Subject: Six-axis robot arm with gripper for canister welding cells

We supply handling cells to builders of seam-welding machines. They need a six-axis industrial robot arm on a pedestal, with a gripper that takes sheet-steel canisters from a rack and holds them while the welder's wheels turn them. We expect to take 1,000 a year.

The canister is 120 mm in diameter, 528 mm long and weighs 1.7 kg. Each end is recessed 4 mm inside a 118 mm rim. It must spin freely in the gripper, move 20 mm forward onto the wheels, and be stood on end at the rack.

The arm must carry 16 kg at the tool flange, gripper included, with the centre of gravity up to 80 mm ahead of the flange and 50 mm off its axis. We need 1,350 mm from the swivel axis to the wrist centre, 300° of swivel, 100°/s on each of the three main axes and 250°/s on each wrist axis. Repeatability should be ±0.2 mm.

The tool flange follows ISO 9409-1-40-4-M6. The arm's mounting face sits 330 mm above the floor, and some builders will bolt the arm to their own frames by four M16 screws on a 335 mm square. The pedestal's foot must fit a 650 mm square. Everything together may weigh 420 kg.

Our cabinet supplies 200 V three-phase and 24 V through MIL-DTL-5015 plugs, inserts 40-10 and 28-21. Air is at 6 bar. The cell is dusty, with drips of cooling water. If power or air fails, neither arm nor canister may drop.

The maker is a machine-building works with foundry support. It cuts no precision gears, and two fitters with a hoist assemble each robot.

## Design

**1. What the load asks of each axis**

With 16 kg at the brief's limit, the load lies 180 mm ahead of the bend axis and 50 mm aside, a lever of 187 mm. That is 16 × 9.81 × 0.187 = 29 N m, or about 32 N m with the wrist's own weight.

For the main axes I budget 24 kg for elbow housing, roll drive and valve box, 14 kg for the forearm and 5 kg for the wrist. With the load, 59 kg hangs on the elbow. These masses are estimates until parts are weighed.

**2. Keeping the elbow motor off the elbow**

A motor and reducer at the elbow would be simplest, but they weigh about 19 kg. At 615 mm they add 19 × 9.81 × 0.615 = 115 N m to the shoulder, 15% of its rating. I put both drives on the shoulder axis instead, facing each other. One turns the lower arm. The other turns a 180 mm crank, and a link carries its motion to the elbow housing's tail.

This parallelogram also keeps the forearm's slope while the lower arm swings, which suits a canister carried level. Its price is travel: it opens only from 30° to 158°. At 158° the wrist centre still reaches 1,554 mm from the swivel axis.

The two loads separate:
- Shoulder: 59 × 9.81 × 0.615 = 356 N m, plus about 90 N m for arm and link, so 450 N m.
- Elbow: about 280 N m, of which the payload is 16 × 9.81 × 0.95 = 149 N m.

**3. One main drive, used three times**

The works cuts no precision gears, so reducers are bought. Most planetary gearboxes would need a separate bearing for the arm's overturning moment. A compact cycloidal reducer brings its own angular-contact pair and little backlash, so I use it on swivel, shoulder and elbow.

An 8.3 N m motor gives 8.3 × 129 × 0.8 = 857 N m. I hold this to 780 N m, and 1,900 N m at peak, for the reducer's sake. At 100°/s the motor turns at 2,150 rpm. That is above its rated speed of about 1,500 rpm (1.3 kW at 8.3 N m), so full speed is for moves, not continuous running.

Eight M12 screws on an 88 mm circle hold each output: 8 × 55 kN × 0.15 × 0.044 m = 2,900 N m by friction. A pilot centres the joint, and two diamond pins only clock it.

**4. A link that passes the shoulder hub**

The link lies in the lower arm's plane. At 158° the line between its eyes passes 180 × sin 158° = 67 mm from the shoulder axis, but the back of the arm's hub stands 80 mm out. A straight link would strike it. The bow lifts its inner edge up to 32 mm beyond that line and leaves about 18 mm there.

The same position loads it most: 1,900 N m / 0.067 m = 28 kN. Acting 53 mm off the section's centre, this gives about 200 MPa. Ductile iron of grade 500-7 yields at 320 MPa; aluminium A356 would not leave that margin. Rated torque gives 82 MPa; fatigue is still to be worked out over the cell's cycle.

Each pivot has two tapered roller bearings on a 25 mm pin. A ground sleeve between their inner rings sets the preload, so the locknut can be drawn tight.

**5. Iron below, aluminium above**

Base, turret, crank and link are iron, for stiffness and bearing loads. Lower arm, elbow housing, roll housing, forearm and wrist body are A356-T6. In iron the same walls would weigh 2.6 times as much, all of it swung by the drives. The lower arm is hollow with 11 mm walls and carries the leads.

**6. A wrist without home-made gears**

Driving the wrist from behind the elbow through concentric shafts would save two 1.55 kg motors in the forearm, but needs several gear pairs. I place the motors in the forearm and use toothed belts.

- Roll: a 400 W motor stands 97 mm beside the axis, with a 1.6:1 belt and a hollow 50:1 strain-wave reducer. The wrist's leads pass through a 21 mm sleeve on the axis. Rating 51 N m, against 32 with the wrist bent square.
- Bend: 200 W, belt, 80:1. 0.64 × 80 × 0.7 = 35.8 N m, taken as 35, against 32 needed.
- Twist: 200 W, belt, bought mitre gears, 50:1. 21 N m against 16 × 9.81 × 0.05 = 8 N m.

**7. Holding a canister that must turn**

Fingers round the body would block the wheels. The gripper holds the ends between two discs on ball bearings, with 117.4 mm pilots inside the 118 mm rims. The right jaw closes on its own end stop with 415 N and is the datum; the left presses the canister against it with 258 N. Springs of 120 and 70 N remain without air, so the datum keeps 50 N against the canister's 17 N.

Two 25 mm cylinders, tied by a yoke, feed the canister forward. Valves sit on the elbow housing, and a conduit takes their hoses to the gripper.

**8. Leads, water and overruns**

The harness rolls in a U-loop of 140 mm radius round the swivel reducer, then loops beside the shoulder into the arm. The base's rim stands 16 mm up inside the turret's skirt, so drips run off outside it. Lip seals or sealed bearings close the other joints, and well and base have drains.

Past each end of swivel, shoulder and linkage a switch opens first, then a polyurethane buffer is met.

**9. Making, at 1,000 a year**

- Large castings: sand moulds, with about 1.5° draft, tapered bosses and about 3 mm stock on machined faces.
- Forearm covers: 2,000 a year and one shape for both sides justify a gravity die.
- Pivot pins: turned from 42CrMo4 bar already at about 30 HRC, so no hardening distorts them.
- Flat covers, hatches and brackets: laser-cut sheet, folded where needed.
- Pedestal: two folded 6 mm channels welded between plates; the top is faced after welding.
- Bought: motors, reducers, bearings, mitre gears, belts, cylinders, valves and connectors.

**10. Assembly and service**

1. Anchor the pedestal and bolt on the base.
2. Fit the swivel reducer under the turret, lower both, then add the motor.
3. Hoist lower arm, crank and link in as one unit; push in the reducers from both sides.
4. Build the elbow housing with its roll drive on the bench, hang it in the fork and pin the link.
5. Add forearm, wrist, belts, leads and covers.
6. Add valve box, conduit and gripper; record the zeros.

The encoder battery comes out on its own hatch with the encoders still fed. The swivel's stop slides out sideways after two screws.

**11. Check against the brief**

One question to the buyer stands below, about his rack. It holds up release of the gripper, and whatever its answer changes is not yet in the model that follows.

- 16 kg at the stated offset: met on static torque (shoulder 450 and elbow 280 of 780 N m, roll 32 of 51, twist 8 of 21), except at the bend, which is to be tested: it needs 32 of 35 N m, and the 3 N m left must cover the conduit's drag and any error in the wrist's estimated weight and the assumed efficiency of 0.7. If they use it up, a 24-tooth driven pulley gives 43 N m. The gripper with canister is about 12 kg, to be weighed and its centre of gravity found.
- Reach: met, 1,554 mm against 1,350. Swivel: met, 340° against 300°.
- Speed: geared for 120°/s on the main axes and at least 300°/s on the wrist; to be tested, because most of the motors then run above rated speed. Shoulder and elbow can't both run at full speed where their motions add at the crank: 100°/s each would ask 4,300 rpm of the elbow's motor, to be checked, with the heat of a full cycle, against its maker's limits.
- Repeatability: to be tested; ±0.2 mm at full reach is 0.4 arcmin at the swivel, to be compared with its reducer's lost motion.
- Tool flange (four M6 on 40 mm, 25 mm pilot), 335 mm square and 330 mm height: met.
- Cabinet plugs: met. The 40-10's small poles are all taken by wrist motors and brakes, so the valves' 24 V comes through the 28-21. Six encoders take 6 × 4 = 24 of its poles, the two-channel overrun circuit 4, six valve coils and the pressure switch with their common 24 V 8, and the screens 1: 37 of 37. Which pole carries what is to be matched to the cabinet's wiring.
- Foot: met, 560 mm square within 650.
- Mass: about 377 kg of 420 by estimate, to be weighed.
- Canister spins on its two bearings and feeds 25 mm, 20 being asked: met.
- Canister stood on end at the rack: not met on a flat shelf. It can be turned on end, but the gripper's trays reach 136 mm past its lower end, so the rack must hold it by the body: to be tested. Shorter trays alone wouldn't cure this, as the lower disc stays under the canister; can the buyer's rack hold it so, with more than 136 mm free below?
- Air failure: met at rest, by springs; in a hard stop, the deceleration that their spare 33 N can bear is to be worked out, then tested. Power failure: every motor has a brake; the main ones must hold 450 / 129 = 3.5 N m, to be tested. The valves are bistable, so the jaws stay shut.
- Dust and water: to be tested, above all at the open gap round the base's rim, which needs a seal if dust gets in.
- Volume, no gear cutting, two fitters: the processes and sub-assemblies suit them; assembly time to be tested.

Weak spots that stay open: with the conduit fitted, roll is held to ±90° and twist to -45° and +135°, which each cell's path must respect. The wide gripper can meet the conduit's stay once the wrist bends up by more than 10°, so the controller needs a zone that keeps them apart, set and tried before release. A full-speed overrun of the swivel, or of the shoulder at its rear end, bends the stop pin, which is then replaced; if a trial shows that the bent pin doesn't hold the arm, a solid buffer is needed there.

design.py (build123d, millimetres) builds the pieces and their assembly, and ends with product, the parts list, where each made piece names the folder of its shop programs. Its other words: bodies: what moves as one, the first standing still; joins: how the copies of a body hold; joints: a tree, each at 0 in the pose drawn; holds_by: the pair that keeps a setting, or hand, or load; stops: copies that meet at the end of a range; loops: pins that close a linkage; couples: gears, screws, belts and cables; cables: drawn only; order: each copy with the way it comes from, and how far; show: about six seconds of the product at work; stands: false if it is held, hung or bolted down; mounted: what a wall, door or bench holds; yearly: how many are made in a year; spec: the ratings, loads, sizes and flows of such a product; drives: what moves each axis; tools: tool points with their payload; unit: two parts of one bought reducer or screw; tolerances: datums, sizes and fits that matter, by piece. Part 1 of 5:

FILE: design.py
"""Six-axis parallel-link robot for 16 kg, on its pedestal, with a valve box and a canister gripper."""

import functools
import math
from bisect import bisect
from itertools import accumulate
from typing import NamedTuple

from build123d import *


# Each link has a frame of its own: X forward along the link, Y to the robot's left, Z up.
FRONT, BACK = Vector(1, 0, 0), Vector(-1, 0, 0)
LEFT, RIGHT = Vector(0, 1, 0), Vector(0, -1, 0)
UP, DOWN = Vector(0, 0, 1), Vector(0, 0, -1)
SIDES = (1, -1)
PIPE = 9.73  # G1/8
PITCH = {3: 0.5, 4: 0.7, 5: 0.8, 6: 1, 8: 1.25, PIPE: 0.907, 10: 1.5, 12: 1.75, 16: 2}
TAP_DRILL = {3: 2.5, 4: 3.3, 5: 4.2, 6: 5, 8: 6.8, 10: 8.5, 12: 10.2, 16: 14}
CLEAR = {3: 3.4, 4: 4.5, 5: 5.5, 6: 6.6, 8: 9, 10: 11, 12: 13.5, 16: 18}
HEAD = {3: 5.5, 4: 7, 5: 8.5, 6: 10, 8: 13, 10: 16, 12: 18, 16: 24}
STANDING = (Align.CENTER, Align.CENTER, Align.MIN)
HANGING = (Align.CENTER, Align.CENTER, Align.MAX)
STOCK = 3  # on the faces of castings that are machined
DRAFT, BOSS_TAPER = 1.5, 0.05  # of cast walls, in degrees, and of cast bosses
LEAD = 0.5  # lead-in chamfer of seats and spigots
EDGE_BREAK = 0.4  # on cut edges that a hand meets
SLIP = 0.04  # play of a spigot in its seat
TIGHT = 0.01  # interference of a ball bearing's rings
FLOAT = 0.5  # room behind the outer ring of a second bearing
SHEET, THICK_SHEET = 2, 3  # each is bent to a radius of its thickness
GROMMET = 20  # hole for a cable grommet
EARTH_SPOT = 16  # the bare spot face under an earth lug
ZERO_PIN = 6  # a pin through two reamed holes finds the zero of swivel, shoulder and elbow
MARK, MARK_DEPTH = 3, 0.9  # two drill spots in line show the zero of roll, bend and twist


def facing(out, x=0, y=0, z=0):
    """The plane through a point that looks one way."""
    return Plane((x, y, z), x_dir=LEFT if abs(out.X) == 1 else FRONT, z_dir=out)


class Holes(NamedTuple):
    """Like holes at spots of a face. kind: plain, tapped or reamed; sink: diameter and depth of a counterbore."""

    face: Plane
    spots: list
    d: float
    depth: float
    kind: str = "plain"
    blind: bool = False
    sink: tuple = (0, 0)

    def places(self, lift=0):
        return [self.face.location * Pos(u, v, lift) for u, v in self.spots]

    def heads(self):
        return self.places(-self.sink[1])


class Seat(NamedTuple):
    """A stepped bore: (diameter, depth from the face) for each step. The steps named in fits are H7."""

    face: Plane
    steps: list
    fits: tuple = ()

    def lead_in(self, k):
        """A fit has one at the face, or on a ledge that is wide and near enough for it."""
        d, (over, depth) = self.steps[k][0], self.steps[k - 1]
        return d in self.fits and (k == 0 or over - d > 9 and depth < 66)


class Motor(NamedTuple):
    """A servo motor. stator, brake and length are measured from its flange face."""

    square: float
    flange: float
    spigot: float
    spigot_length: float
    circle: float
    hole: float
    shaft: float
    reach: float
    stator: float
    brake: float
    length: float
    plug: float


class Connector(NamedTuple):
    """A round socket on a square flange, with its plug."""

    at: tuple
    flange: float
    square: float
    screw: float
    hole: float
    thread: float
    pitch: float
    plug: float

    def spots(self):
        return grid(*[(-self.square / 2, self.square / 2)] * 2)


def ring(circle, count, start=0):
    turns = [math.radians(start + 360 * k / count) for k in range(count)]
    return [(circle / 2 * math.cos(a), circle / 2 * math.sin(a)) for a in turns]


def grid(us, vs):
    return [(u, v) for u in us for v in vs]


def oblong(u0, u1, v0, v1, r):
    """The corner circles of a rounded rectangle."""
    return [(u0 + r, v0 + r, r), (u1 - r, v0 + r, r), (u1 - r, v1 - r, r), (u0 + r, v1 - r, r)]


# ---- Skeleton and pose
PEDESTAL = 330
SHOULDER_X, SHOULDER_Z = 170, 585
ARM_LENGTH = 615
CRANK_LENGTH = 180
ROLL_Z = 115
FOREARM_LENGTH = 770
FLANGE_X = 100
SWIVEL, LEAN, DROOP, ROLL, BEND, TWIST = 98, 28.5, 37, 8, 37, -6.5
OPENING = 90 + LEAN - DROOP  # between lower arm and crank

# ---- Pedestal
FOOT, FOOT_T, FOOT_CORNER = 560, 20, 10
COLUMN, COLUMN_T, COLUMN_BEND = 384, 6, 8
TOP, TOP_T, TOP_CORNER = 392, 22, 16  # cut with stock on top, which is faced flat after welding
COLUMN_H = PEDESTAL - FOOT_T - TOP_T
COLUMN_LINE = [(u * (COLUMN - COLUMN_T) / 2, v * (COLUMN - COLUMN_T) / 2) for u, v in ((0, -1), (1, -1), (1, 1), (0, 1))]
BOLT_SQUARE = grid((-167.5, 167.5), (-167.5, 167.5))
DOWEL_SPOTS = grid((172,), (-125, 125))
ANCHORS = Holes(facing(UP, z=FOOT_T), grid((-210, 210), (-250, 250)), CLEAR[16], FOOT_T)
TOP_TAPS = Holes(facing(UP), BOLT_SQUARE, 16, TOP_T, "tapped")
TOP_DOWELS = Holes(facing(UP), DOWEL_SPOTS, 10, TOP_T, "reamed")
PLATE_HOLE = 240  # lightens foot and top

# ---- Main drives, alike on swivel, shoulder and elbow; heights from the reducer's output face
MAIN_MOTOR = Motor(130, 12, 110, 6, 145, 9, 22, 45, 92, 124, 160, 40)
MAIN_RATIO = 129
PLUG_AT = 21  # from the end of every motor
CARRIER, CARRIER_PILOT, CARRIER_TOP = 130, 60, 62
CASE_SPIGOT, CASE_FLANGE = 160, 190
CASE_SEAT, CASE_BACK, CASE_TOP = 40, 56, 66
MOTOR_FACE = 82
MOTOR_PLATE, PLATE_RECESS = 194, 12
PLATE_T = MOTOR_FACE - CASE_BACK
# Eight M12 on a dry face pass 2900 N m by friction. The pilot centres each carrier, and two diamond pins clock it:
# their lands bear along the circle only, so the holes' distance may be off by 0.16
CARRIER_SPOTS, CASE_SPOTS = ring(88, 8), ring(175, 12)
CARRIER_PINS, CARRIER_PIN, PIN_DEPTH = ring(108, 2, 112.5), 10, 12
DIAMOND_LAND, DIAMOND_WAIST = 2.5, 8
CARRIER_HOLES = Holes(facing(UP, z=CARRIER_TOP), CARRIER_SPOTS, CLEAR[12], CARRIER_TOP, sink=(20, 15.5))
PLATE_HOLES = Holes(facing(UP), CASE_SPOTS, CLEAR[8], PLATE_T, sink=(14, 6))
PLATE_TAPS = Holes(facing(UP), ring(MAIN_MOTOR.circle, 4, 45), 8, PLATE_T - PLATE_RECESS, "tapped")
GREASE_TAPS = Holes(facing(UP), ring(148, 2, 75), 6, PLATE_T - PLATE_RECESS, "tapped")
MOTOR_CORD, CORD_RECESS = 2, (115.4, 1.5)  # the O-ring under the motor's flange, squeezed by a quarter
MOTOR_SEAL = (MAIN_MOTOR.shaft, 35, 7)  # DIN 3760, in the motor's spigot: it keeps the reducer's grease from winding and brake
# The output face stays dry: an O-ring lies round the carrier's pilot, and a bonded seal under each screw's head
PILOT_LENGTH, PILOT_RECESS, HEAD_SEAL = 7, (65.4, 1.5), (19, 12.7, 1.5)
PILOT_STEPS = [PILOT_RECESS, (CARRIER_PILOT, PILOT_LENGTH + 1)]
# Fresh grease enters by the motor plate's nipple and drives the old through discs and bearings, out of the pilot and along two drillings to a drain plug.
# The motor plate's vent is opened only to let the pressure off afterwards
CARRIER_PORT, OUTLET, OUTLET_R, OUTLET_THREAD = 50, 10, 20, 15


def outlet(seat, mouth):
    """The grease's way from a pilot's seat to a mouth in the hub's side: a drilling along the axis, one across, and the thread in its mouth."""
    spot, out = (seat.face.to_local_coords(point) for point in (mouth.origin, seat.face.origin + mouth.z_dir))
    aside = Vector(spot.X, spot.Y).cross(out).length
    length = spot.dot(out) - math.sqrt(OUTLET_R**2 - aside**2)
    corner, floor = spot - out * length, seat.steps[-1][1]
    along = Holes(seat.face.offset(-floor), [(corner.X, corner.Y)], TAP_DRILL[OUTLET], 5 - spot.Z - floor, blind=True)
    return along, Holes(mouth, [(0, 0)], 8, length, blind=True), Holes(mouth, [(0, 0)], OUTLET, OUTLET_THREAD, "tapped", True)


# ---- Stops
# Swivel, linkage and the shoulder's rear end have a pin, pressed in by its thick shank, in a sleeve of polyurethane with a 10 mm wall.
# The sleeve takes the linkage's 42 J at full speed in about 6 mm, with 15 kN: 95 MPa on the pin's socket, and the link is still clear of the lower arm.
# On swivel (260 J) and shoulder it takes a slow overrun; at full speed the pin bends at about 670 N m, by up to 20 degrees, and is then replaced.
STOP, STOP_CORE, STOP_COLLAR, STOP_FOOT, STOP_H = 40, 20, 34, 3, 36
STOP_SHANK, STOP_DEPTH = 30, 40
# The shoulder's front end has a solid buffer, which takes its 130 J in 14 mm.
BUFFER, BUFFER_H, BUFFER_STUD = 50, 36, (10, 16)

# ---- Harness: its loop round the swivel, and each lead's place (across, up, diameter) in the bundle that goes up the arm
HARNESS, HARNESS_R, HARNESS_LOW, HARNESS_HIGH, BASE_CLAMP, DECK_CLAMP = 40, 140, 54, 199, 100, 45
MAIN_POWER, MAIN_SIGNAL, SMALL_LEAD, AIR_LINE, EARTH_WIRE, SWITCH_WIRE = 10, 6, 5, 6, 3, 2
SWIVEL_LEAD_RISE = 2  # in diameters: the swivel motor's leads slant off their plugs and stay under the link's sweep
UPPER_LEADS = {
    **{lead: (*spot, SMALL_LEAD) for lead, spot in zip(("roll power", "bend power", "twist power", "valves", "twist encoder", "bend encoder", "roll encoder"), ring(14, 7))},
    "earth": (*ring(19, 7, 180)[4], EARTH_WIRE),
    "air": (0, 0, AIR_LINE),
}
ARM_LEADS = {**UPPER_LEADS, **{lead: (*spot, SWITCH_WIRE) for lead, spot in zip(("stop out", "stop back"), ring(19, 7, 180))}}
LEAD_WAY = 25  # hole for that bundle's seal
# It crosses the shoulder in a sleeve, from a clamp on the deck, in a flat loop beside the left cheek: outside the sweep of the link and its locknut
SHEATH, LOOP_Y, LOOP_R, LOOP_CLAMP_Z, LOOP_STEM, IN_DECK_SEAL = 24, 57, 40, 300, 32, (-4, -7)
# The same in the swivel's two clamps, and in the left and the right seal of the deck
LOOP_LEADS = {
    **{lead: (u + 8, v, d) for lead, (u, v, d) in ARM_LEADS.items()},
    **{f"{axis} power": (*spot, MAIN_POWER) for axis, spot in (("swivel", (-9, 10)), ("shoulder", (-14, 0)), ("elbow", (-9, -10)))},
    **{f"{axis} encoder": (*spot, MAIN_SIGNAL) for axis, spot in (("swivel", (0, 14)), ("shoulder", (-5.8, 0)), ("elbow", (0, -14)))},
}
DECK_LEADS = [
    {
        **{lead: (v + IN_DECK_SEAL[0], u + IN_DECK_SEAL[1], d) for lead, (u, v, d) in ARM_LEADS.items()},
        "shoulder power": (9, 10, MAIN_POWER),
        "shoulder encoder": (-3, 13, MAIN_SIGNAL),
        "stop out": (10, -14, SWITCH_WIRE),
    },
    {"swivel power": (11, -3, MAIN_POWER), "swivel encoder": (4, 11, MAIN_SIGNAL), "elbow power": (-2, -11, MAIN_POWER), "elbow encoder": (-13, -3, MAIN_SIGNAL)},
]

# ---- Base
BASE_SQUARE, BASE_FLANGE, BASE_CORNER, BASE_BLEND = 375, 26, 20, 3
TUB_R, TUB_TOP, TUB_WALL, TUB_FLOOR = 188, 186, 14, 20  # the rim stands 16 up inside the turret's skirt, which sheds water past it
POST_R, POST_TOP = 70, 70
BOX_BACK, BOX_HALF, BOX_TOP, BOX_CORNER, PAD_TOP = -305, 122, 128, 14, 130
TUNNEL_FLOOR = 18
TUNNEL = oblong(-98, 98, TUNNEL_FLOOR, 110, 10)
BASE_HOLES = Holes(facing(UP, z=BASE_FLANGE), BOLT_SQUARE, CLEAR[16], BASE_FLANGE, sink=(32, 2))
BASE_DOWELS = Holes(facing(UP, z=BASE_FLANGE), DOWEL_SPOTS, 10, BASE_FLANGE, "reamed")
POST_SEAT = Seat(facing(UP, z=POST_TOP), PILOT_STEPS, (CARRIER_PILOT,))
POST_TAPS = Holes(facing(UP, z=POST_TOP), CARRIER_SPOTS, 12, 25, "tapped", True)
POST_DOWELS = Holes(POST_TAPS.face, CARRIER_PINS, CARRIER_PIN, PIN_DEPTH, "reamed", True)
POST_MOUTH = facing(BACK, -POST_R - 5, -15.5, 45)  # a hose leads the spent grease from here to a plug under the connector box
POST_OUTLET = outlet(POST_SEAT, POST_MOUTH)
FLOOR_OUTLET = Holes(facing(UP, z=TUNNEL_FLOOR), [(-255, -66)], OUTLET, TUNNEL_FLOOR, "tapped")
PANEL_T, PANEL_HALF, PANEL_LOW, PANEL_HIGH = 5, 115, 8, 122
PANEL_SPOTS = grid((-107, 107), (20, 108))
PANEL_TAPS = Holes(Plane((BOX_BACK, 0, 0), RIGHT, BACK), PANEL_SPOTS, 5, 11, "tapped", True)
POWER_SOCKET = Connector((-34, 54), 69.9, 55.6, 4, 60, 63.5, 1.588, 69)  # MIL-DTL-5015, shell 40, 2 1/2-16 UN
SIGNAL_SOCKET = Connector((40, 54), 50.8, 39.7, 3, 42, 44.45, 1.411, 50)  # MIL-DTL-5015, shell 28, 1 3/4-18 UNS
SOCKETS = (POWER_SOCKET, SIGNAL_SOCKET)
SOCKET_TAPS = [Holes(facing(UP, *socket.at, PANEL_T), socket.spots(), socket.screw, PANEL_T, "tapped") for socket in SOCKETS]
AIR_HOLE = Holes(facing(UP, z=PANEL_T), [(10, 98)], 12.5, PANEL_T)
EARTH_TAP = Holes(facing(UP, z=PANEL_T), [(-35, 100)], 6, PANEL_T, "tapped")
FINE_PITCH, FITTING_LENGTH = 1, 15  # of the air inlet
BOARD, BOARD_SPOTS, BOARD_PLUG, STANDOFF = (32, 76, 1.6), [(0, -33.5), (0, 33.5)], (10, 16), 12
CELL_X = -6
# The battery board sits on a hatch of its own in the box's far side, and comes out with it on a long lead
CELL_SEAT = facing(RIGHT, -238, 5 - BOX_HALF, 60)
CELL_HATCH, CELL_WINDOW = oblong(-56, 56, -28, 28, 10), oblong(-42, 42, -19, 19, 6)
CELL_LEDGE = CELL_SEAT.from_local_coords((56, -29))  # the lower front corner of the flat that is milled for it
CELL_TAPS = Holes(CELL_SEAT, grid((-49, 49), (-18, 18)), 4, 9, "tapped", True)
STANDOFF_HOLES = Holes(facing(UP, z=THICK_SHEET), [(v, u) for u, v in BOARD_SPOTS], 4.2, THICK_SHEET)
HOOD_BACK, HOOD_FRONT, HOOD_HALF, HOOD_H, HOOD_FOOT, HOOD_FLAP = -296, -254, 67, 60, 24, 7
HOOD_TAPS = Holes(facing(UP, z=PAD_TOP), grid((-275,), (-82, 82)), 5, 10, "tapped", True)
SWITCH_X, SWITCH_Y, SWITCH_H, SWITCH_SPOTS = -283, 22, 16, [(-10, 0), (10, 0)]
SWITCH_PAD = oblong(-17, 17, -9, 9, 4)
SWITCH_TAPS = Holes(facing(UP, z=PAD_TOP), [(SWITCH_X + u, s * SWITCH_Y) for s in SIDES for u, _ in SWITCH_SPOTS], 4, 11, "tapped", True)
SWITCH_WAYS = Holes(facing(UP, z=PAD_TOP), grid((SWITCH_X,), (-52, 52)), 10, 20)
# The swivel's pin stands on a steel bar, which slides out of its slot sideways, from under the turret's skirt, once two screws are out
BAR_X, BAR_W, BAR_T, BAR_HALF, BAR_PLAY = -203, 40, 20, 96, 0.5
HOOD_PAD, PAD_FOOT, PAD_DRAFT = oblong(HOOD_BACK - 4, BAR_X, -96, 96, 8), BOX_TOP - 2, 5
BAR_SEAT = facing(UP, BAR_X, 0, PAD_TOP - BAR_T)
STOP_BAR = oblong(-BAR_W / 2, BAR_W / 2, -BAR_HALF, BAR_HALF, 0)
BAR_SLOT = oblong(-BAR_W / 2 - BAR_PLAY, BAR_W / 2 + BAR_PLAY, -BOX_HALF - 22, BAR_HALF + 8, 10.5)
BAR_RIB = oblong(BAR_X - 34, BAR_X + 34, PAD_TOP - 2 * BAR_T, PAD_TOP, 10)
BAR_HOLES = Holes(facing(UP, z=BAR_T), grid((0,), (-82, 82)), CLEAR[12], BAR_T, sink=(20, 8))
BAR_TAPS = Holes(BAR_SEAT, BAR_HOLES.spots, 12, BAR_T, "tapped")
SWIVEL_STOP = Holes(BAR_HOLES.face, [(0, 0)], STOP_SHANK, BAR_T, "reamed")
BASE_CLAMP_TAP = Holes(facing(UP, z=TUB_FLOOR), ring(2 * HARNESS_R, 1, BASE_CLAMP), 8, TUB_FLOOR, "tapped")
BASE_EARTH = Holes(facing(UP, z=TUB_FLOOR), [(-94, -24)], 6, TUB_FLOOR, "tapped", sink=(EARTH_SPOT, 1.5))
DRAIN = Holes(facing(DOWN), [(-240, 0)], 10, TUNNEL_FLOOR)  # in the lowest floor, beyond the pedestal
SWIVEL_ZERO_Z = 178
BASE_ZERO = Holes(facing(FRONT, TUB_R - 9, 0, SWIVEL_ZERO_Z), [(0, 0)], ZERO_PIN, 12, "reamed")

# ---- Turret
DRUM_R, DRUM_LOW, DECK, DECK_UNDER = 222, 170, 272, 256
HUB_R, HUB_LOW, WELL_R, WELL_SQUARE, WELL_CORNER = 112, 148, 89, 136, 17  # 3 clear all round the swivel motor
WELL_DRAIN, WELL_DRAIN_W = Plane(Pos(0, 0, 157) * Rot(180, 0, 165)), 10  # a slot over the motor plate
SWIVEL_FACE = POST_TOP + MOTOR_FACE
DOG = [(196, HUB_LOW + 5, 4), (230, HUB_LOW + 5, 4), (230, 186, 4), (217, 210, 4), (200, 186, 4)]  # trips the overrun switches and meets the swivel stop
DOG_HALF = 12
CHEEK_IN, CHEEK_OUT, OUTPUT_Y = 88, 150, 83
CHEEK = [(135, 232, 20), (175, 450, 107), (SHOULDER_X, SHOULDER_Z, 116), (-10, 450, -53), (-108, 232, 20)]
CHEEK_POCKET = [(146, 304, 16), (243, 452, 20), (SHOULDER_X, SHOULDER_Z, -112), (84, 462, 16), (-10, 450, -72), (-18, 304, 16)]
CHEEK_SEAT = CHEEK_OUT - OUTPUT_Y - CASE_SEAT
CHEEK_SEATS = [Seat(facing(LEFT * s, SHOULDER_X, s * CHEEK_OUT, SHOULDER_Z), [(MOTOR_PLATE + 2, CHEEK_SEAT), (CASE_SPIGOT, CHEEK_OUT - CHEEK_IN + 1)], (CASE_SPIGOT,)) for s in SIDES]
CHEEK_TAPS = [Holes(seat.face.offset(-CHEEK_SEAT), CASE_SPOTS, 8, 17, "tapped", True) for seat in CHEEK_SEATS]
CHEEK_WAYS = [Holes(facing(LEFT * s, SHOULDER_X, s * CHEEK_OUT, 458), [(0, 0)], GROMMET, 22) for s in SIDES]
LIFT_BOSS = 5
LIFT_TAPS = [Holes(facing(LEFT * s, 88, s * (CHEEK_OUT + LIFT_BOSS), 358), grid((-46, 46), (-38, 38)), 10, 12, "tapped", True) for s in SIDES]
HUB_SEAT = Seat(facing(DOWN, z=HUB_LOW), [(MOTOR_PLATE, SWIVEL_FACE - HUB_LOW)], (MOTOR_PLATE,))
HUB_TAPS = Holes(facing(DOWN, z=SWIVEL_FACE), CASE_SPOTS, 8, 16, "tapped", True)
DECK_WAY, DECK_WAYS, DECK_SEAL = 44, grid((124,), (60, -60)), 19
FIXTURE_TAPS = Holes(facing(UP, z=DECK + 4), grid((-150, 160), (-68, 68)), 8, 22, "tapped")  # for the machining fixture and the hoist, then plugged
# The lower arm meets a switch, then a buffer, at each end of the shoulder's range
BUFFER_SEAT = Plane(Pos(177, 22, 303) * Rot(0, 61, 0))
BUFFER_LUG = [(23, -39, 4), (43, -4, 4), (-34, -4, 4)]
BUFFER_POCKET, BUFFER_POCKET_DEPTH = oblong(159, 182, 5, 43, 9), 24  # cores the lug out from under the deck, so that it freezes with the walls
BUFFER_TAP = Holes(BUFFER_SEAT, [(0, 0)], BUFFER_STUD[0], BUFFER_STUD[1] + 3, "tapped", True)
REAR_SUNK, REAR_NOTCH = 16, oblong(20, 100, 462, 529, 24)  # keeps the buffer out of the cable loop's way
REAR_STOP = Holes(facing(LEFT, 75, CHEEK_OUT, 504), [(0, 0)], STOP_SHANK, CHEEK_OUT - CHEEK_IN - REAR_SUNK, "reamed")
CHEEK_CAP = 4
SHOULDER_SWITCHES = [Plane(Pos(179, -56, DECK + 5) * Rot(0, 0, 50)), Plane(Plane((50, 124, 569), RIGHT, BACK).location * Rot(0, 0, -35))]
SHOULDER_SWITCH_TAPS = [Holes(seat, SWITCH_SPOTS, 4, 11, "tapped", True) for seat in SHOULDER_SWITCHES]
LOOP_FOOT = [way + spot for way, spot in zip(DECK_WAYS[0], IN_DECK_SEAL)]
LOOP_POST, LOOP_POST_X = 20, LOOP_FOOT[0] + LOOP_STEM  # beside the buffer's lug, for the cable loop's clamp
LOOP_CLAMP_TAP = Holes(facing(FRONT, LOOP_POST_X + LOOP_POST, LOOP_FOOT[1], LOOP_CLAMP_Z), [(0, 0)], 8, LOOP_POST, "tapped")
TURRET_EARTH = Holes(facing(DOWN, z=DECK_UNDER), [(135, 0)], 6, 11, "tapped", True, (EARTH_SPOT, 1))
TURRET_ZERO = Holes(facing(FRONT, DOG[1][0] + DOG[1][2], 0, SWIVEL_ZERO_Z), [(0, 0)], ZERO_PIN, 53, "reamed")
ZERO_R = 106  # the lower arm is pinned upright, the crank level
CHEEK_ZEROS = [Holes(facing(LEFT * s, SHOULDER_X + x, s * CHEEK_OUT, SHOULDER_Z + z), [(0, 0)], ZERO_PIN, CHEEK_OUT - CHEEK_IN, "reamed", sink=(8, 5)) for s, x, z in ((1, 0, ZERO_R), (-1, -ZERO_R, 0))]
DECK_CLAMP_TAP = Holes(facing(DOWN, z=DECK_UNDER), ring(2 * HARNESS_R, 1, -DECK_CLAMP), 8, 14, "tapped", True)
DUCT, DUCT_FACE, DUCT_DRAFT = (-160, 118, 195, 271), 222, 1.1
DUCT_RIM, DUCT_WINDOW = oblong(*DUCT, 12), oblong(DUCT[0] + 22, DUCT[1] - 22, DUCT[2] + 17, DUCT[3] - 17, 8)
DUCT_TAPS = Holes(facing(LEFT, -21, DUCT_FACE, 233), grid((-126, 126), (-24, 24)), 5, 11, "tapped", True)
DUCT_COVER = (270, 68)
GUARD_X, GUARD_LOW, GUARD_HIGH, GUARD_LIP, GUARD_W = 46, 426, 654, 20, 24
GUARD_FOOT = (100, 30)
GUARD_TAPS = Holes(facing(LEFT, 0, CHEEK_OUT, 441), [(70, 0), (132, 0), (63, -41)], 6, 10, "tapped", True)

# ---- Pivots: two tapered roller bearings 32005 and two lip seals on a pin. A sleeve between the cones is ground to give the preload,
# so the locknut (150 N m, 30 kN) clamps pin, cones, sleeve and spacer solid
PIVOT_BORE, PIVOT_CUP, PIVOT_WIDTH = 25, 47, 15
PIVOT_SEAT = PIVOT_CUP - 0.03  # N7
PIN_LAND, PIN_HEAD, PIN_THREAD, PIN_PITCH, PIN_TAIL, PIN_RELIEF = 32, 36, 24, 1.5, 10, 22
SEAL_W, SPACER = 6, 9  # the lips face outward, so that spent grease lifts them and leaves
CIRCLIP_GROOVE, CIRCLIP_GROOVE_W, CIRCLIP_W = 49.5, 2.15, 2  # DIN 472, heavy
EYE_HALF, LUG_HALF, PIVOT_GAP = 23, 38, 3
FORK_OUT, CLEVIS_OUT, CRANK_OUT = 66, 46, 72
PIN_SOCKET, PIN_SOCKET_DEPTH = 14, 10  # a hexagon key holds the pin against its nut
CRANK_PIN_HEAD, PRESS = 44, 0.04

# ---- Lower arm; rows: x, front, back, right, left, fullness
ARM_HUB, ARM_WALL = 95, 11
ARM_BOSS, SUPPORT_BOSS = CARRIER + 6, 108
BARREL = (0.12, 0.2, 0.3, 0.4, 0.5, 0.6, 0.7, 0.8, 0.87, 0.93, 0.98)  # depths of the hub's sections, as shares of its diameter
ARM_ROWS = [
    (0, -95, 80, -34, 76, 5),  # flat at the back, so that the link clears it past the linkage's stop
    (55, -98, 77, -34, 76, 5),
    (110, -98, 58, -34, 74, 5),
    (155, -98, 40, -34, 71, 5),
    (210, -96, 35, -35, 67, 5),
    (275, -93, 32, -39, 62, 5),
    (345, -87, 26, -44, 57, 5),
    (410, -80, 18, -48, 53, 5),
    (480, -71, 19, -50, 51, 5),
    (552, -57, 31, -50, 50, 5),
]
FORK_FLOOR = 560
FORK = [(550, -52, 12), (ARM_LENGTH, 0, 47), (550, 22, 12)]
ARM_PILOT = POST_SEAT._replace(face=facing(LEFT, y=OUTPUT_Y))
ARM_TAPS = Holes(facing(LEFT, y=OUTPUT_Y), CARRIER_SPOTS, 12, 25, "tapped", True)
ARM_DOWELS = POST_DOWELS._replace(face=ARM_TAPS.face)
ARM_MOUTH = Plane(Rot(0, 22.5, 0) * facing(BACK, 3 - ARM_HUB, 58).location)  # on a rib that carries the grease's way across the hollow
ARM_OUTLET, OUTLET_RIB = outlet(ARM_PILOT, ARM_MOUTH), 10
REAR_PAD = [(96, 45, 14), (148, 29, 8)]  # meets the rear switch and buffer
ARM_ZERO = Holes(facing(LEFT, ZERO_R, 75), [(0, 0)], ZERO_PIN, ARM_WALL + 3, "reamed")
RING_BEARING, SUPPORT_Y = (55, 80, 13), -36  # 6911, between crank and lower arm and in the forearm's neck
# Its outer ring is bedded in retaining compound, which sets once both reducers are bolted, so that their bearings don't strain it
SUPPORT_SEAT = Seat(facing(RIGHT, y=SUPPORT_Y), [(RING_BEARING[1] + 0.3, RING_BEARING[2] + FLOAT), (72, 22)], (RING_BEARING[1] + 0.3,))
FORK_SEAT = Seat(facing(LEFT, ARM_LENGTH, FORK_OUT), [(PIN_HEAD, FORK_OUT + LUG_HALF + PIVOT_GAP - 1), (PIVOT_BORE, 2 * FORK_OUT + 1)], (PIN_HEAD, PIVOT_BORE))
CAP, CAP_T, CAP_BOSS, CAP_H, CAP_SPOTS = 76, 6, 46, 15, ring(62, 4, 45)
CAP_HOLES = Holes(facing(UP, z=CAP_T), CAP_SPOTS, CLEAR[4], CAP_T, sink=(8, 3.5))
CAP_TAPS = [Holes(facing(LEFT * s, ARM_LENGTH, s * FORK_OUT), CAP_SPOTS, 4, 10, "tapped", True) for s in SIDES]
TOOLING_SPOTS = [(72, 30), (72, -30), (ARM_LENGTH - 28, 0)]  # for the machining fixture, where both flanks lie square to the drill
TOOLING_HOLES = [Holes(facing(LEFT * s, y=s * OUTPUT_Y), TOOLING_SPOTS, 8, OUTPUT_Y + 1) for s in SIDES]
# On the far flank the crank, as the linkage closes, or its horn, as it opens, meets a switch and then the stop
STOP_PAD, STOP_FACE = [(139, -5, 24), (186, -62, 12), (214, -68, 10), (216, 8, 10), (188, 14, 10)], facing(RIGHT, y=-37)
LINK_STOP = Holes(STOP_FACE, [STOP_PAD[0][:2]], STOP_SHANK, STOP_DEPTH + 1, "reamed")
LINK_SWITCHES = [Plane(STOP_FACE.location * Pos(x, z) * Rot(0, 0, turn)) for x, z, turn in ((201, 10, 165.5), (199, -61, 148.5))]
LINK_SWITCH_TAPS = [Holes(seat, SWITCH_SPOTS, 4, 17, "tapped") for seat in LINK_SWITCHES]
PAD_WAY = Holes(STOP_FACE, [(207, -28)], 14, 16)
HUB_FOOT = Plane(Rot(0, -15, 0) * Pos(-ARM_HUB, 40) * Rot(0, 0, -10) * facing(BACK).location)  # aims the leads away from the link
ARM_WAY = Holes(HUB_FOOT.offset(3), [(0, 0)], LEAD_WAY, 21)
ARM_EARTH = Holes(STOP_FACE, [(178, -20)], 6, 16, "tapped", sink=(EARTH_SPOT, 1))

# ---- Crank and link; rows: x, inner edge, outer edge, right, left, fullness
CRANK_MID, CRANK_HALF, CRANK_HUB, CRANK_TIP = -61, 17, 72, 40
CRANK_PILOT = POST_SEAT._replace(face=facing(RIGHT, y=-OUTPUT_Y))
CRANK_TAPS = Holes(facing(RIGHT, y=-OUTPUT_Y), CARRIER_SPOTS, 12, 25, "tapped", True)
CRANK_DOWELS = POST_DOWELS._replace(face=CRANK_TAPS.face)
CRANK_MOUTH = Plane(Rot(0, -67.5, 0) * facing(FRONT, CRANK_HUB, CRANK_MID).location)
CRANK_OUTLET = outlet(CRANK_PILOT, CRANK_MOUTH)
CRANK_ZERO = Holes(facing(RIGHT, -ZERO_R, CRANK_MID - CRANK_HALF), [(0, 0)], ZERO_PIN, 2 * CRANK_HALF, "reamed")
CRANK = [(-CRANK_LENGTH, 0, CRANK_TIP), (0, 0, CRANK_HUB), (143, 13, 12), (92, 50, -25), (0, 0, CRANK_HUB)]  # the third circle is the tip of the horn
CRANK_BOSS = 1 - EYE_HALF - PIVOT_GAP
CRANK_EYE = Seat(facing(RIGHT, -CRANK_LENGTH, CRANK_MID - CRANK_HALF), [(CRANK_PIN_HEAD + 2, CRANK_HALF - CRANK_MID - CRANK_OUT), (PIN_HEAD, CRANK_HALF - CRANK_MID + CRANK_BOSS + STOCK + 1)], (PIN_HEAD,))
CRANK_EYE_FACE = facing(LEFT, -CRANK_LENGTH, CRANK_BOSS)
JOURNAL_SHOULDER = 62
EYE_R = 34
# Ductile iron 500-7: the drive's peak at the open end gives 28 kN and 200 MPa against a yield of 320; rated torque gives 82 MPa
LINK_ROWS = [
    (10, -16, 30, -17, 17, 4),
    (60, 2, 54, -17, 17, 4),
    (120, 23, 70, -17, 17, 4),
    (180, 32, 75, -17, 17, 4),
    (260, 29, 72, -17, 17, 4),
    (400, 16, 60, -17, 17, 4),
    (520, -1, 44, -17, 17, 4),
    (605, -16, 31, -17, 17, 4),
]
LINK_HOLES = Holes(Plane.XZ.offset(EYE_HALF), [(52, 24), (ARM_LENGTH - 48, 14)], 6.6, 2 * EYE_HALF)  # for the machining fixture
EYE_SEATS = [Seat(facing(LEFT, x, EYE_HALF), [(PIVOT_SEAT, 2 * EYE_HALF + 1)], (PIVOT_SEAT,)) for x in (0, ARM_LENGTH)]
EYE_GREASE = [Holes(face, [(0, 0)], 6, 11, "tapped") for face in (facing(BACK, -EYE_R), facing(FRONT, ARM_LENGTH + EYE_R))]  # each leads to the gap of a circlip

# ---- Elbow housing and roll drive; rows: x, underside, top, right, left, fullness
NOSE_X, NOSE_R = 88, 72
HOUSING_ROWS = [
    (-212, -4, 72, -42, 42, 4),
    (-180, -14, 107, -44, 44, 4),
    (-140, -18, 145, -48, 48, 4.5),
    (-100, -3, 173, -51, 51, 4.5),
    (-50, 24, 193, -53, 53, 4.5),
    (-5, 42, 195, -53, 53, 4),
    (31, 44, 193, -55, 55, 3),
    (72, 47, 184, -62, 62, 2),
]
TAIL = [(-222, 98, 0), (-260, 98, 0), (-260, -60, 0), (-134, -60, 0)]
LUG = [(0, 0, 37), (62, 48, 8), (50, 70, 8), (-52, 60, 8)]
CLEVIS = [(-CRANK_LENGTH, 0, 28), (-135, 10, 22), (-160, 40, 22)]
EAR_X, EAR_FRONT, EAR_HALF, ROLL_MOTOR_Y = 31, 69, 44, 97
ROLL_MOTOR = Motor(80, 8, 70, 3, 90, 7, 14, 30, 55, 85, 115, 4)  # with flying leads
MOTOR_SPACER = 4
ROLL_RATIO, ROLL_FLANGE, ROLL_SPIGOT, ROLL_FLANGE_T, ROLL_OUT, ROLL_INPUT = 50, 110, 90, 12, 52, 38
ROLL_SPOTS, ROLL_OUT_SPOTS = ring(102, 8, 22.5), ring(74, 8)
# A pair of M8 on washers in each scallop, tightened to 16 kN (25 N m): 120 MPa on the casting, and the joint stays shut to 3600 N m, twice the elbow's peak
CONE_CIRCLE, CONE_PAIR, CONE_WASHER = 124, 10, (16, 8.4, 1.6)
CONE_SPOTS = [spot for s in SIDES for spot in ring(CONE_CIRCLE, 4, 45 + s * CONE_PAIR)]
LUG_FACES = [Seat(facing(LEFT * s, y=s * 70), [(70, 70 - LUG_HALF)]) for s in SIDES]
LUG_SEAT = Seat(facing(LEFT, y=LUG_HALF), [(PIVOT_SEAT, 2 * LUG_HALF + 1)], (PIVOT_SEAT,))
LUG_CLIP, LUG_CAST = LUG_HALF - EYE_HALF, LUG_HALF - 1
LUG_GROOVE = LUG_CLIP + (CIRCLIP_GROOVE_W - CIRCLIP_W) / 2  # each cup presses its circlip on the groove's inner flank
CLEVIS_FACES = [Seat(facing(LEFT * s, -CRANK_LENGTH, s * (CLEVIS_OUT + STOCK)), [(46, STOCK)]) for s in SIDES]
CLEVIS_SEAT = Seat(facing(LEFT, -CRANK_LENGTH, CLEVIS_OUT), [(PIN_HEAD, CLEVIS_OUT - CRANK_BOSS), (PIVOT_BORE, 2 * CLEVIS_OUT + 1)], (PIN_HEAD, PIVOT_BORE))
NOSE = facing(FRONT, NOSE_X, 0, ROLL_Z)
NOSE_SEAT = Seat(NOSE, [(ROLL_SPIGOT, 14)], (ROLL_SPIGOT,))
NOSE_TAPS = Holes(NOSE, ROLL_SPOTS, 4, 10, "tapped", True)
CONE_TAPS = Holes(NOSE, CONE_SPOTS, 8, 19, "tapped", True)
EAR_SEAT = Seat(facing(FRONT, EAR_FRONT + 2, ROLL_MOTOR_Y, ROLL_Z), [(47, 11), (44, EAR_FRONT + 3 - EAR_X)], (47,))
EAR_TAPS = Holes(facing(BACK, EAR_X, ROLL_MOTOR_Y, ROLL_Z), ring(ROLL_MOTOR.circle, 4, 45), 5, 10, "tapped", True)
EAR_ROOT = 56
HATCH, HATCH_WINDOW = oblong(-80, 40, 75, 155, 7), oblong(-66, 26, 89, 141, 10)
HATCH_TAPS = Holes(facing(RIGHT, y=-59), [(u, v) for u, v, _ in HATCH], 4, 9, "tapped", True)
HATCH_WASHER = 0.5  # serrated, so that the screws earth the hatch through its paint
LUG_WAY = Holes(Plane((58, 0, 4), LEFT, (0.5, 0, -1)), [(0, 0)], LEAD_WAY, 76)
LUG_SEAL = (12, 36)  # depth in that way and length
LUG_GREASE = Holes(facing(DOWN, z=-LUG[0][2]), [(0, 0)], 6, 15, "tapped")
HOUSING_EARTH = Holes(facing(RIGHT, -6, 43, 120), [(0, 0)], 6, 11, "tapped", sink=(EARTH_SPOT, 2))  # opposite the hatch
ONWARD_EARTH = HOUSING_EARTH._replace(spots=[(-26, 0)])  # for the forearm's wire alone
# The leads of roll, bend and twist part at couplers that come out with the hatch. Power and encoder differ in shell and poles, the axes in their key
POWER_SHELL, ENCODER_SHELL, COUPLER_LENGTH, COUPLER_H, COUPLER_X, COUPLER_PITCH = 15, 10, 40, 29, -55, 14.5
KEYING = {"roll": 0, "bend": 30, "twist": -30}
COUPLED = [f"{axis} {kind}" for axis in KEYING for kind in ("power", "encoder")]
COUPLER_SPOTS = {lead: (COUPLER_X + k * COUPLER_PITCH, ROLL_Z) for k, lead in enumerate(COUPLED)}
FLANK_WAY = Holes(facing(LEFT, EAR_X - MOTOR_SPACER - ROLL_MOTOR.length + PLUG_AT, 54, ROLL_Z), [(0, 0)], GROMMET, 14, sink=(GROMMET + 6, 3))
FLANK_WALL = 8
VALVE_SEAT = Plane(Pos(-128, 0, 166) * Rot(0, -24.5, 0))
VALVE_TAPS = Holes(VALVE_SEAT, [(-25, 0), (45, 0)], 6, 12, "tapped", True)
VALVE_WAY = Holes(VALVE_SEAT, [(10, 0)], GROMMET, 32)
CONE_LENGTH, CONE_GRIP = 280, 62
CONE = [(72.5, -STOCK), (71.5, 30), (70.2, 60), (68, 80), (62.5, 105), (50.5, 170), (46.8, 230), (45.5, CONE_LENGTH + STOCK)]
CONE_ROOM = [(50, -STOCK), (49, 52), (46, 58), (45.5, 72), (39, 170), (33, 240), (33, CONE_LENGTH + STOCK)]
SCALLOP = [(*ring(circle, 1, turn)[0], 9.5) for circle, turn in ((CONE_CIRCLE, CONE_PAIR), (CONE_CIRCLE, -CONE_PAIR), (170, -13), (170, 13))]
CONE_RECESS, NECK_SEAT, NECK_SHOULDER, RING_SEAL = 18, 22, 72, 8
CONE_HOLES = Holes(facing(UP, z=CONE_GRIP + 2), CONE_SPOTS, CLEAR[8], CONE_GRIP + 2, sink=(18, 2))
NECK_X, NECK_DEPTH, NECK_WALL = -400, 12, 14
SHAFT_LENGTH = FOREARM_LENGTH + NECK_X + NECK_DEPTH - NOSE_X - ROLL_OUT
SHAFT_FLANGE, SHAFT_FLANGE_T, SHAFT_BODY, SHAFT_PILOT, SHAFT_NOSE, CABLE_BORE = 86, 10, 58, 40, 4, 25
SHAFT_JOURNAL = CONE_LENGTH - NECK_SEAT - ROLL_OUT
# Six M8 on a steel ring clamp the forearm with 150 kN; the joint stays shut to 1200 N m
NECK_SPOTS, NECK_PIN, NECK_RING = ring(40, 6), ring(40, 1, 90), (54, 4)
SHAFT_HOLES = Holes(facing(DOWN), ROLL_OUT_SPOTS, CLEAR[5], SHAFT_FLANGE_T)
SHAFT_TAPS = Holes(facing(UP, z=SHAFT_LENGTH), NECK_SPOTS, 8, 15, "tapped", True)
SHAFT_DOWEL = Holes(SHAFT_TAPS.face, NECK_PIN, 6, 6, "reamed", True)
CONE_MARK = Holes(facing(LEFT, 0, CONE[-1][0] + 0.2, CONE_LENGTH - 5), [(0, 0)], MARK, MARK_DEPTH)
SLEEVE, SLEEVE_BORE, SLEEVE_GRIP = 120, 21, 20  # keeps the cables off the reducer's fast input shaft
BARB, BARB_W = CABLE_BORE + 0.7, 3  # holds the sleeve in the shaft

# ---- Belts, HTD 5M, 9 wide; heights from the motor's seat
BELT_PITCH, BELT_W, BELT_AT = 5, 9, 15.5
SMALL_TEETH, LARGE_TEETH = 20, 32
PULLEY_W, PULLEY_RIM, PULLEY_LIP, GROOVE_W, GROOVE_DEPTH, TOOTH_EDGE = 13, 2, 2.5, 3.2, 2.2, 0.4
DRIVER_AT, DRIVEN_AT = 13, 27
FLAT = 0.5  # depth of the flat for the set screw that keeps a hub in place; a key opposite it carries the torque
HUB_KEYS = {10: (3, 1.2), 14: (5, 2), 38: (5, 1.5)}  # shaft: width of its key and height above it, DIN 6885
HUB_KEY_LENGTH = 10

# ---- Forearm and wrist
SIDE_Y, FLOOR_Y, ROOM_Y, GAP_Y, FOREARM_DRAFT = 74, 63, 55, 47, 2
FOREARM = [(10, 0, 54), (-352, 10, 44), (-352, -10, 44)]
FORK_ROOT = -106
BELT_POCKET = oblong(-378, -56, -38.5, 38.5, 12)
NECK_POCKET = oblong(NECK_X + NECK_DEPTH + NECK_WALL, -346, -38, 38, 10.5)
NECK_POCKET_FLOOR = -30
WRIST_MOTOR = Motor(60, 6, 50, 3, 70, 4.5, 14, 27, 55, 80, 105, 8)
BEND_BELT, TWIST_BELT = 175, 275  # centre distances
MOTOR_WINDOWS = [oblong(-x - 40, -x + 34, -32, 32, 5) for x in (BEND_BELT, TWIST_BELT)]
BRACKET, BRACKET_SPOTS, BRACKET_SLOT = (112, 70, 5), grid((-48, 48), (-22, 22)), 3
BRACKET_TAPS = Holes(facing(UP, z=BRACKET[2]), ring(WRIST_MOTOR.circle, 4, 45), 4, BRACKET[2], "tapped")
FLOOR_TAPS = [Holes(facing(LEFT * s, -x, s * FLOOR_Y), BRACKET_SPOTS, 4, FLOOR_Y - ROOM_Y, "tapped") for s, x in zip(SIDES, (BEND_BELT, TWIST_BELT))]
COVER_SPOTS = grid((48,), (-24, 24)) + grid((-85, -175, -265, -355), (-45, 45))
COVER_TAPS = [Holes(facing(LEFT * s, y=s * SIDE_Y), COVER_SPOTS, 4, 9, "tapped", True) for s in SIDES]
COVER_RIM, COVER_H, COVER_WALL = 6, 23, 4
COVER_HOLES = Holes(facing(UP, z=COVER_RIM), COVER_SPOTS, CLEAR[4], COVER_RIM, sink=(8, 1))
# The bend's reducer is a housed unit of size 20: flange 93, spigot 72, 45.5 long, eight M5 on 82, and eight M6 on 35 in its output
BEND_RATIO, BEND_SPIGOT, BEND_FLANGE, BEND_FLANGE_T, BEND_LENGTH = 80, 72, 93, 10, 45.5
BEND_OUT, BEND_SEAT, BEND_PILOT = 30, 58, 20
BEND_SPOTS, BEND_OUT_SPOTS = ring(82, 8, 22.5), ring(35, 8, 22.5)
BEND_SEATS = [Seat(facing(LEFT * s, y=s * SIDE_Y), [(BEND_FLANGE + 1, SIDE_Y - BEND_SEAT), (BEND_SPIGOT, SIDE_Y - GAP_Y + 1)], (BEND_SPIGOT,)) for s in SIDES]
BEND_TAPS = [Holes(facing(LEFT * s, y=s * BEND_SEAT), BEND_SPOTS, 5, BEND_SEAT - GAP_Y, "tapped") for s in SIDES]
NECK = facing(BACK, NECK_X)
NECK_BORE = Seat(NECK, [(RING_BEARING[0], NECK_DEPTH), (CABLE_BORE, NECK_DEPTH + NECK_WALL + 1)], (RING_BEARING[0],))
NECK_HOLES = Holes(NECK.offset(-NECK_DEPTH), NECK_SPOTS, CLEAR[8], NECK_WALL)
NECK_DOWEL = Holes(NECK_HOLES.face, [(u, -v) for u, v in NECK_PIN], SHAFT_DOWEL.d, NECK_WALL, "reamed")
FOREARM_EARTH = Holes(facing(LEFT, -331, FLOOR_Y, 20), [(0, 0)], 6, FLOOR_Y - ROOM_Y, "tapped")
FOREARM_MARKS = [Holes(face, [(0, 0)], MARK, MARK_DEPTH) for face in (facing(UP, NECK_X + 3, 0, CONE[-1][0]), facing(UP, 0, GAP_Y + 5, 52.2))]
BULKHEAD, BULKHEAD_HOLE = 8, 56  # lets the key reach the neck's screws
STAY_SEAT = Plane(Pos(-189, 0, 64) * Rot(0, 7, 0))
STAY, STAY_LENGTH, POST_LENGTH, STAY_RELIEF = 16, 215, 14, 2.5
LOWER_STUD, UPPER_STUD = (10, 16), (8, 12)  # thread and length
STAY_TAP = Holes(STAY_SEAT, [(0, 0)], LOWER_STUD[0], 22, "tapped")
POST_TAP = Holes(facing(LEFT, 0, NOSE_R, 45), [(0, 0)], LOWER_STUD[0], 27, "tapped", sink=(STAY + 2, 3))
WRIST_R, WRIST_HALF, WRIST_NOSE_R, WRIST_NOSE = 47, 45, 44, 94
# The twist's reducer is a housed unit of size 17: flange 79, spigot 63, 45 long, eight M4 on 71
TWIST_RATIO, TWIST_SPIGOT, TWIST_FLANGE, TWIST_FLANGE_T, TWIST_LENGTH = 50, 63, 79, 10, 45
TWIST_SEAT, TWIST_FLOOR, NOSE_BORE, NOSE_SEAL = 70, 43, 80, 8
TWIST_SPOTS = ring(71, 8, 22.5)
WRIST_BEARING, SMALL_BEARING = (40, 52, 7), (10, 26, 8)  # 6808 and 6000
WRIST_WEB, TRUNNION_SPIGOT, TRUNNION_SHOULDER, TRUNNION_NECK, TRUNNION_T = 5.5, 48, 44, 36, 6
WRIST_WASHER = (12, 6.4, 1.6)  # ISO 7089, 300 HV: keeps a screw's head from sinking into the casting
WRIST_BORE = Seat(facing(RIGHT, y=-WRIST_HALF), [(BEND_SPIGOT + 3, WRIST_HALF - BEND_OUT), (TRUNNION_SPIGOT, WRIST_HALF + BEND_OUT - WRIST_WEB), (BEND_PILOT, WRIST_HALF + BEND_OUT + 1)], (TRUNNION_SPIGOT, BEND_PILOT))
WRIST_RECESS = Seat(facing(LEFT, y=WRIST_HALF), [(BEND_SPIGOT + 3, WRIST_HALF - BEND_OUT)])
WRIST_HOLES = Holes(facing(LEFT, y=BEND_OUT), BEND_OUT_SPOTS, CLEAR[6], WRIST_WEB)
TWIST_BORE = Seat(facing(FRONT, WRIST_NOSE), [(NOSE_BORE, WRIST_NOSE - TWIST_SEAT), (TWIST_SPIGOT, WRIST_NOSE - TWIST_FLOOR)], (NOSE_BORE, TWIST_SPIGOT))
TWIST_TAPS = Holes(facing(FRONT, TWIST_SEAT), TWIST_SPOTS, 4, 11, "tapped", True)
TRUNNION_TAPS = Holes(facing(RIGHT, y=-BEND_OUT), ring(58, 6, 30), 4, 8, "tapped", True)
WRIST_GREASE = [Holes(facing(out, *(out * WRIST_R)), [(0, 0)], 6, WRIST_R - TRUNNION_SPIGOT / 2 + 1, "tapped") for out in (BACK, DOWN)]  # inlet and vent of the mitre gears' room
WRIST_MARKS = [Holes(face, [(0, 0)], MARK, MARK_DEPTH) for face in (facing(UP, 0, WRIST_HALF - 4, WRIST_R), facing(DOWN, WRIST_NOSE - 4, 0, -WRIST_NOSE_R))]
MITRE_MODULE, MITRE_TEETH, MITRE_FACE, MITRE_BACK, MITRE_SCREW = 1.5, 20, 6, 28, 23

SMALL_SHAFT, SHAFT_TIP, SHAFT_COLLAR, CLIP_GROOVE, CLIP_W = 10, 12, 14, 8, 1.05
SHAFT_END = FLOOR_Y + DRIVEN_AT
# Tool flange to ISO 9409-1-40-4-M6
FLANGE, FLANGE_T, FLANGE_BORE, FLANGE_BORE_DEPTH, FLANGE_PILOT = 50, 14, 25, 6, 16
TOOL_TAPS = Holes(facing(UP), ring(40, 4, 45), 6, FLANGE_T, "tapped")
TOOL_DOWEL = Holes(facing(UP), ring(40, 1, 90), 6, FLANGE_T, "reamed")
# Six screws, symmetric both ways, clamp it with 36 kN; it stays shut to 240 N m
FLANGE_HOLES = Holes(facing(UP), [spot for start in (0, 67.5, 112.5) for spot in ring(35, 2, start)], CLEAR[4], FLANGE_T, sink=(7.5, 4.5))
FLANGE_MARK = Holes(facing(RIGHT, 0, -FLANGE / 2, -3), [(0, 0)], MARK, MARK_DEPTH)

# ---- Valve box
VALVE_BOX = (154, 116, 70)
VALVE_PORTS = grid((-33, 0, 33), (-28, 9))
HOSE_PORTS, EXHAUST_PORTS, PORT_ELBOW = VALVE_PORTS[::2], VALVE_PORTS[1::2], (9, 16)
LID_SPOTS = grid((-40, 40), (-10,))
LID_LIP, LID_PLAY = 19, 0.5
HOSE_HOLE, HOSE_Z = GROMMET, 45
CONDUIT, HOSE = 22, 4

# ---- Gripper: a beam with a station at each end; the canister lies between two centre discs
GRIPPER_YAW, GRIPPER_X = -15, 24
BEAM_W, BEAM_T, BEAM_HALF, BEAM_TOP, BEAM_X = 60, 25, 305, -38, 20
MOUNT_LENGTH, MOUNT_HALF, MOUNT_T, MOUNT_TOP, MOUNT_SPIGOT = 68, 32, 14, 30, 4
BEAM_SPOTS = grid((BEAM_X - 11, BEAM_X + 11), (-14, 14))
BEAM_PINS = grid((BEAM_X,), (-21, 21))
PLATE = 12
UPRIGHT = [(-10, -59, 4), (46, -59, 4), (46, -38, 4), (21, -24, -10), (7, 156, 4), (-41, 156, 4), (-41, -10, 4)]
UPRIGHT_WINDOW = oblong(-31, -9, 66, 118, 6)
FEED_Y, FEED_Z, FEED_SQUARE, FEED_LENGTH, FEED_NOSE, FEED_STROKE = 287, 141, 36, 121, -4, 25
END_PLATE_W = FEED_SQUARE - 1  # narrower than the cylinder, so that it and the centre arm's foot run clear of the upright
FEED_SPOTS = [(-34, FEED_Z), (-14, FEED_Z)]
END_SPOTS, END_PINS = (grid((BEAM_X - u, BEAM_X + u), (BEAM_TOP - BEAM_T / 2,)) for u in (10, 23))
TRAY_Y, TRAY = 310, oblong(-22, 122, -90, 90, 6)
TRAY_SPOTS = grid((BEAM_X - 15, BEAM_X + 15), (-60,))
REST_AT, REST, REST_SPOTS = (84, -62), (64, 50, 74), [(-20, 0), (20, 0)]
GAUGE_AT, GAUGE, GAUGE_SPOTS = (87, 60), (48, 86), [(-14, 0), (14, 0)]
GAUGE_WINDOW = oblong(-7, 7, 46, 74, 6)
CANISTER_X, CANISTER, CANISTER_HALF, CANISTER_RIM = 84, 120, 264, 4
CENTRE_ARM, CENTRE_ARM_X, CENTRE_FOOT = (95, 16, 40), 7, (10, END_PLATE_W)
FOOT_SPOTS, FOOT_PINS = grid((-13, 13), (-12, 12)), grid((-13, 13), (0,))  # on the end plate of a feed rod
YOKE_T, YOKE_SPOTS = 8, grid((26, 54), (-FEED_Y, FEED_Y))
YOKE = [(-2, 292, 6), (-2, -292, 6), (56, -292, 6), (56, -286, 6), (32, -270, -10), (32, 270, -10), (56, 286, 6), (56, 292, 6)]
DISC, DISC_T, DISC_HUB = 122, 6, 27
JAW_SPOTS, JAW_LENGTH, JAW_STROKE = grid((-12.5, 12.5), (-12.5, 12.5)), 35, 10
# The right jaw is the datum: it closes on its cylinder's end with 415 N, and the left presses the canister against it with 258 N
JAW_BORE, DATUM_BORE, JAW_ROD = 20, 25, 12
JAW_RESERVE = 5  # stroke that the left jaw has left when its disc bears on the canister
# Each disc is a live centre: it turns on a double-row bearing 30/8, which a shoulder screw holds on the rod
CENTRE_BEARING, CENTRE_SHIM, DISC_FLOOR, DISC_H = (8, 22, 11), (14, 8, 1), 3, 17
CENTRE_CLIP = (23, 18, 1)  # DIN 472: groove, inside, width; it keeps the disc on its bearing when the weld's heat eases the fit
DISC_CLIP = DISC_FLOOR + CENTRE_BEARING[2]

BASE_AT = Pos(0, 0, PEDESTAL) * Rot(0, 0, 180 - SWIVEL)
FLOOR_AT = BASE_AT * Pos(0, 0, -PEDESTAL)
PANEL_AT = BASE_AT * PANEL_TAPS.face.location
BAR_AT, CELL_AT = BASE_AT * BAR_SEAT.location, BASE_AT * CELL_SEAT.location
TURRET_AT = Pos(0, 0, PEDESTAL) * Rot(0, 0, 180)
SHOULDER_AT = TURRET_AT * Pos(SHOULDER_X, 0, SHOULDER_Z)
ARM_AT = SHOULDER_AT * Rot(0, LEAN - 90, 0)
CRANK_AT = SHOULDER_AT * Rot(0, DROOP, 0)
LINK_AT = CRANK_AT * Pos(-CRANK_LENGTH, 0, 0) * Rot(0, OPENING - 180, 0)
ELBOW_AT = ARM_AT * Pos(ARM_LENGTH, 0, 0) * Rot(0, 180 - OPENING, 0)
NOSE_AT = ELBOW_AT * NOSE.location
SHAFT_AT = NOSE_AT * Pos(0, 0, ROLL_OUT) * Rot(0, 0, ROLL)
FOREARM_AT = ELBOW_AT * Pos(FOREARM_LENGTH, 0, ROLL_Z) * Rot(ROLL, 0, 0)
WRIST_AT = FOREARM_AT * Rot(0, -BEND, 0)
TOOL_AT = WRIST_AT * Pos(FLANGE_X, 0, 0) * Rot(TWIST, 0, 0)
FLANGE_AT = TOOL_AT * facing(FRONT).location
BEAM_ON_TOOL = Pos(GRIPPER_X, 0, 0) * Rot(0, 0, GRIPPER_YAW)
GRIPPER_AT = TOOL_AT * BEAM_ON_TOOL
VALVE_AT = ELBOW_AT * VALVE_SEAT.location * facing(RIGHT, 0, VALVE_BOX[2] / 2 + 5, VALVE_BOX[1] / 2).location
OVER = Rot(180, 0, 0)


# ---- Features that the pieces share
def tangents(rounds):
    """For each circle (u, v, radius) of an anticlockwise outline: where it is met, the middle of its arc, and where it is left. A negative radius is a hollow corner."""
    ways = [math.atan2(b[1] - a[1], b[0] - a[0]) - math.acos((a[2] - b[2]) / math.dist(a[:2], b[:2])) for a, b in zip(rounds, rounds[1:] + rounds[:1])]
    arcs = []
    for (u, v, r), met, left in zip(rounds, ways[-1:] + ways, ways):
        sweep = (left - met) % math.tau - math.tau * (r < 0)
        arcs.append([(u + r * math.cos(met + sweep * f), v + r * math.sin(met + sweep * f)) for f in (0, 0.5, 1)])
    return arcs


def contour(rounds, on=Plane.XY, inset=0):
    """The sketch that lines and arcs round these circles enclose."""
    arcs = tangents([(u, v, r - inset) for u, v, r in rounds])
    with BuildSketch(on) as sketch:
        with BuildLine():
            for arc, following in zip(arcs, arcs[1:] + arcs[:1]):
                if math.dist(arc[0], arc[2]) > 1e-6:
                    ThreePointArc(*arc)
                Line(arc[2], following[0])
        make_face()
    return sketch.sketch


def prism(rounds, on, height, mode=Mode.ADD):
    extrude(contour(rounds, on), height, dir=on.z_dir, mode=mode)


def slab(rounds, low, high, on=Plane.XZ, draft=DRAFT, edge=(0, 0), parting=0):
    """An outline between two heights over a plane, drafted away from the parting, its lower and upper edges rounded."""
    levels = [low, parting, high] if low < parting < high else [low, high]
    with BuildPart() as part:
        loft([contour(rounds, on.offset(h), abs(h - parting) * math.tan(math.radians(draft))) for h in levels], ruled=True)
        for end, radius in zip((0, -1), edge):
            if radius:
                fillet(part.faces().sort_by(Axis(on.origin, on.z_dir))[end].edges(), radius)
    return part.part


def spin(profile, on=Plane.XY, mode=Mode.ADD):
    """Revolves corners (radius, height) or (radius, height, fillet) about a plane's normal."""
    with BuildSketch(Plane(on.origin, on.x_dir, -on.y_dir)) as half:
        Polygon(*[p[:2] for p in profile], align=None)
        for r, h, radius in (p for p in profile if len(p) == 3):
            fillet(half.vertices().sort_by_distance((r, h))[0], radius)
    revolve(half.sketch, Axis(on.origin, on.z_dir), mode=mode)


def boss(on, radius, depth, edge=2, mode=Mode.ADD):
    """A drafted round boss that ends at a plane."""
    spin([(0, 0), (radius, 0, edge), (radius + depth * BOSS_TAPER, -depth), (0, -depth)], on, mode)


def steps(*lands, lead=LEAD):
    """The outside of a turned piece from lands (diameter, from, to), with a lead-in on each outer corner."""
    corners = []
    for k, (d, low, high) in enumerate(lands):
        under, over = (lands[j][0] if 0 <= j < len(lands) else 0 for j in (k - 1, k + 1))
        corners += [(d / 2 - lead, low), (d / 2, low + lead)] if d - under > 2 * lead else [(d / 2, low)]
        corners += [(d / 2, high - lead), (d / 2 - lead, high)] if d - over > 2 * lead else [(d / 2, high)]
    return corners


def turned(outside, bore=0):
    """Revolves an outside round a plain bore."""
    spin([(bore / 2, outside[0][1]), *outside, (bore / 2, outside[-1][1])])


def tube(outside, inside, low, high, mode=Mode.ADD):
    spin([(inside / 2, low), (outside / 2, low), (outside / 2, high), (inside / 2, high)], mode=mode)


def drill(*patterns):
    for holes in patterns:
        r, depth, (sink, sunk) = holes.d / 2, holes.depth, holes.sink
        corners = [(0, 0), (sink / 2, 0), (sink / 2, -sunk), (r, -sunk)] if sink else [(0, 0), (r, 0)]
        if holes.blind and holes.kind == "reamed":
            corners += [(r, -depth - 0.8), (r - 0.15, -depth - 0.8), (r - 0.15, -depth - 1.5), (0, -depth - 1.5 - (r - 0.15) * math.tan(math.radians(20)))]
        elif holes.blind and holes.kind == "plain":
            corners += [(r, -depth), (0, -depth - r * math.tan(math.radians(20)))]
        elif holes.blind:
            core = TAP_DRILL[holes.d] / 2
            floor = depth + 3 * PITCH[holes.d]
            corners += [(r, -depth), (core, -depth), (core, -floor), (0, -floor - core * math.tan(math.radians(20)))]
        else:
            corners += [(r, -depth), (0, -depth)]
        with BuildPart(mode=Mode.PRIVATE) as cutter:
            spin(corners)
        with Locations(*holes.places()):
            add(cutter.part, mode=Mode.SUBTRACT)


def mark(*patterns):
    for spots in patterns:
        for place in spots.places():
            spin([(0, 1), (spots.d / 2, 1), (spots.d / 2, 0), (0, -spots.depth)], Plane(place), Mode.SUBTRACT)


def bore(*seats):
    for seat in seats:
        corners, above = [(0, 0)], 0
        for k, (d, depth) in enumerate(seat.steps):
            corners += [(d / 2 + LEAD, -above), (d / 2, -above - LEAD)] if seat.lead_in(k) else [(d / 2, -above)]
            corners.append((d / 2, -depth))
            above = depth
        spin([*corners, (0, -above)], seat.face, Mode.SUBTRACT)
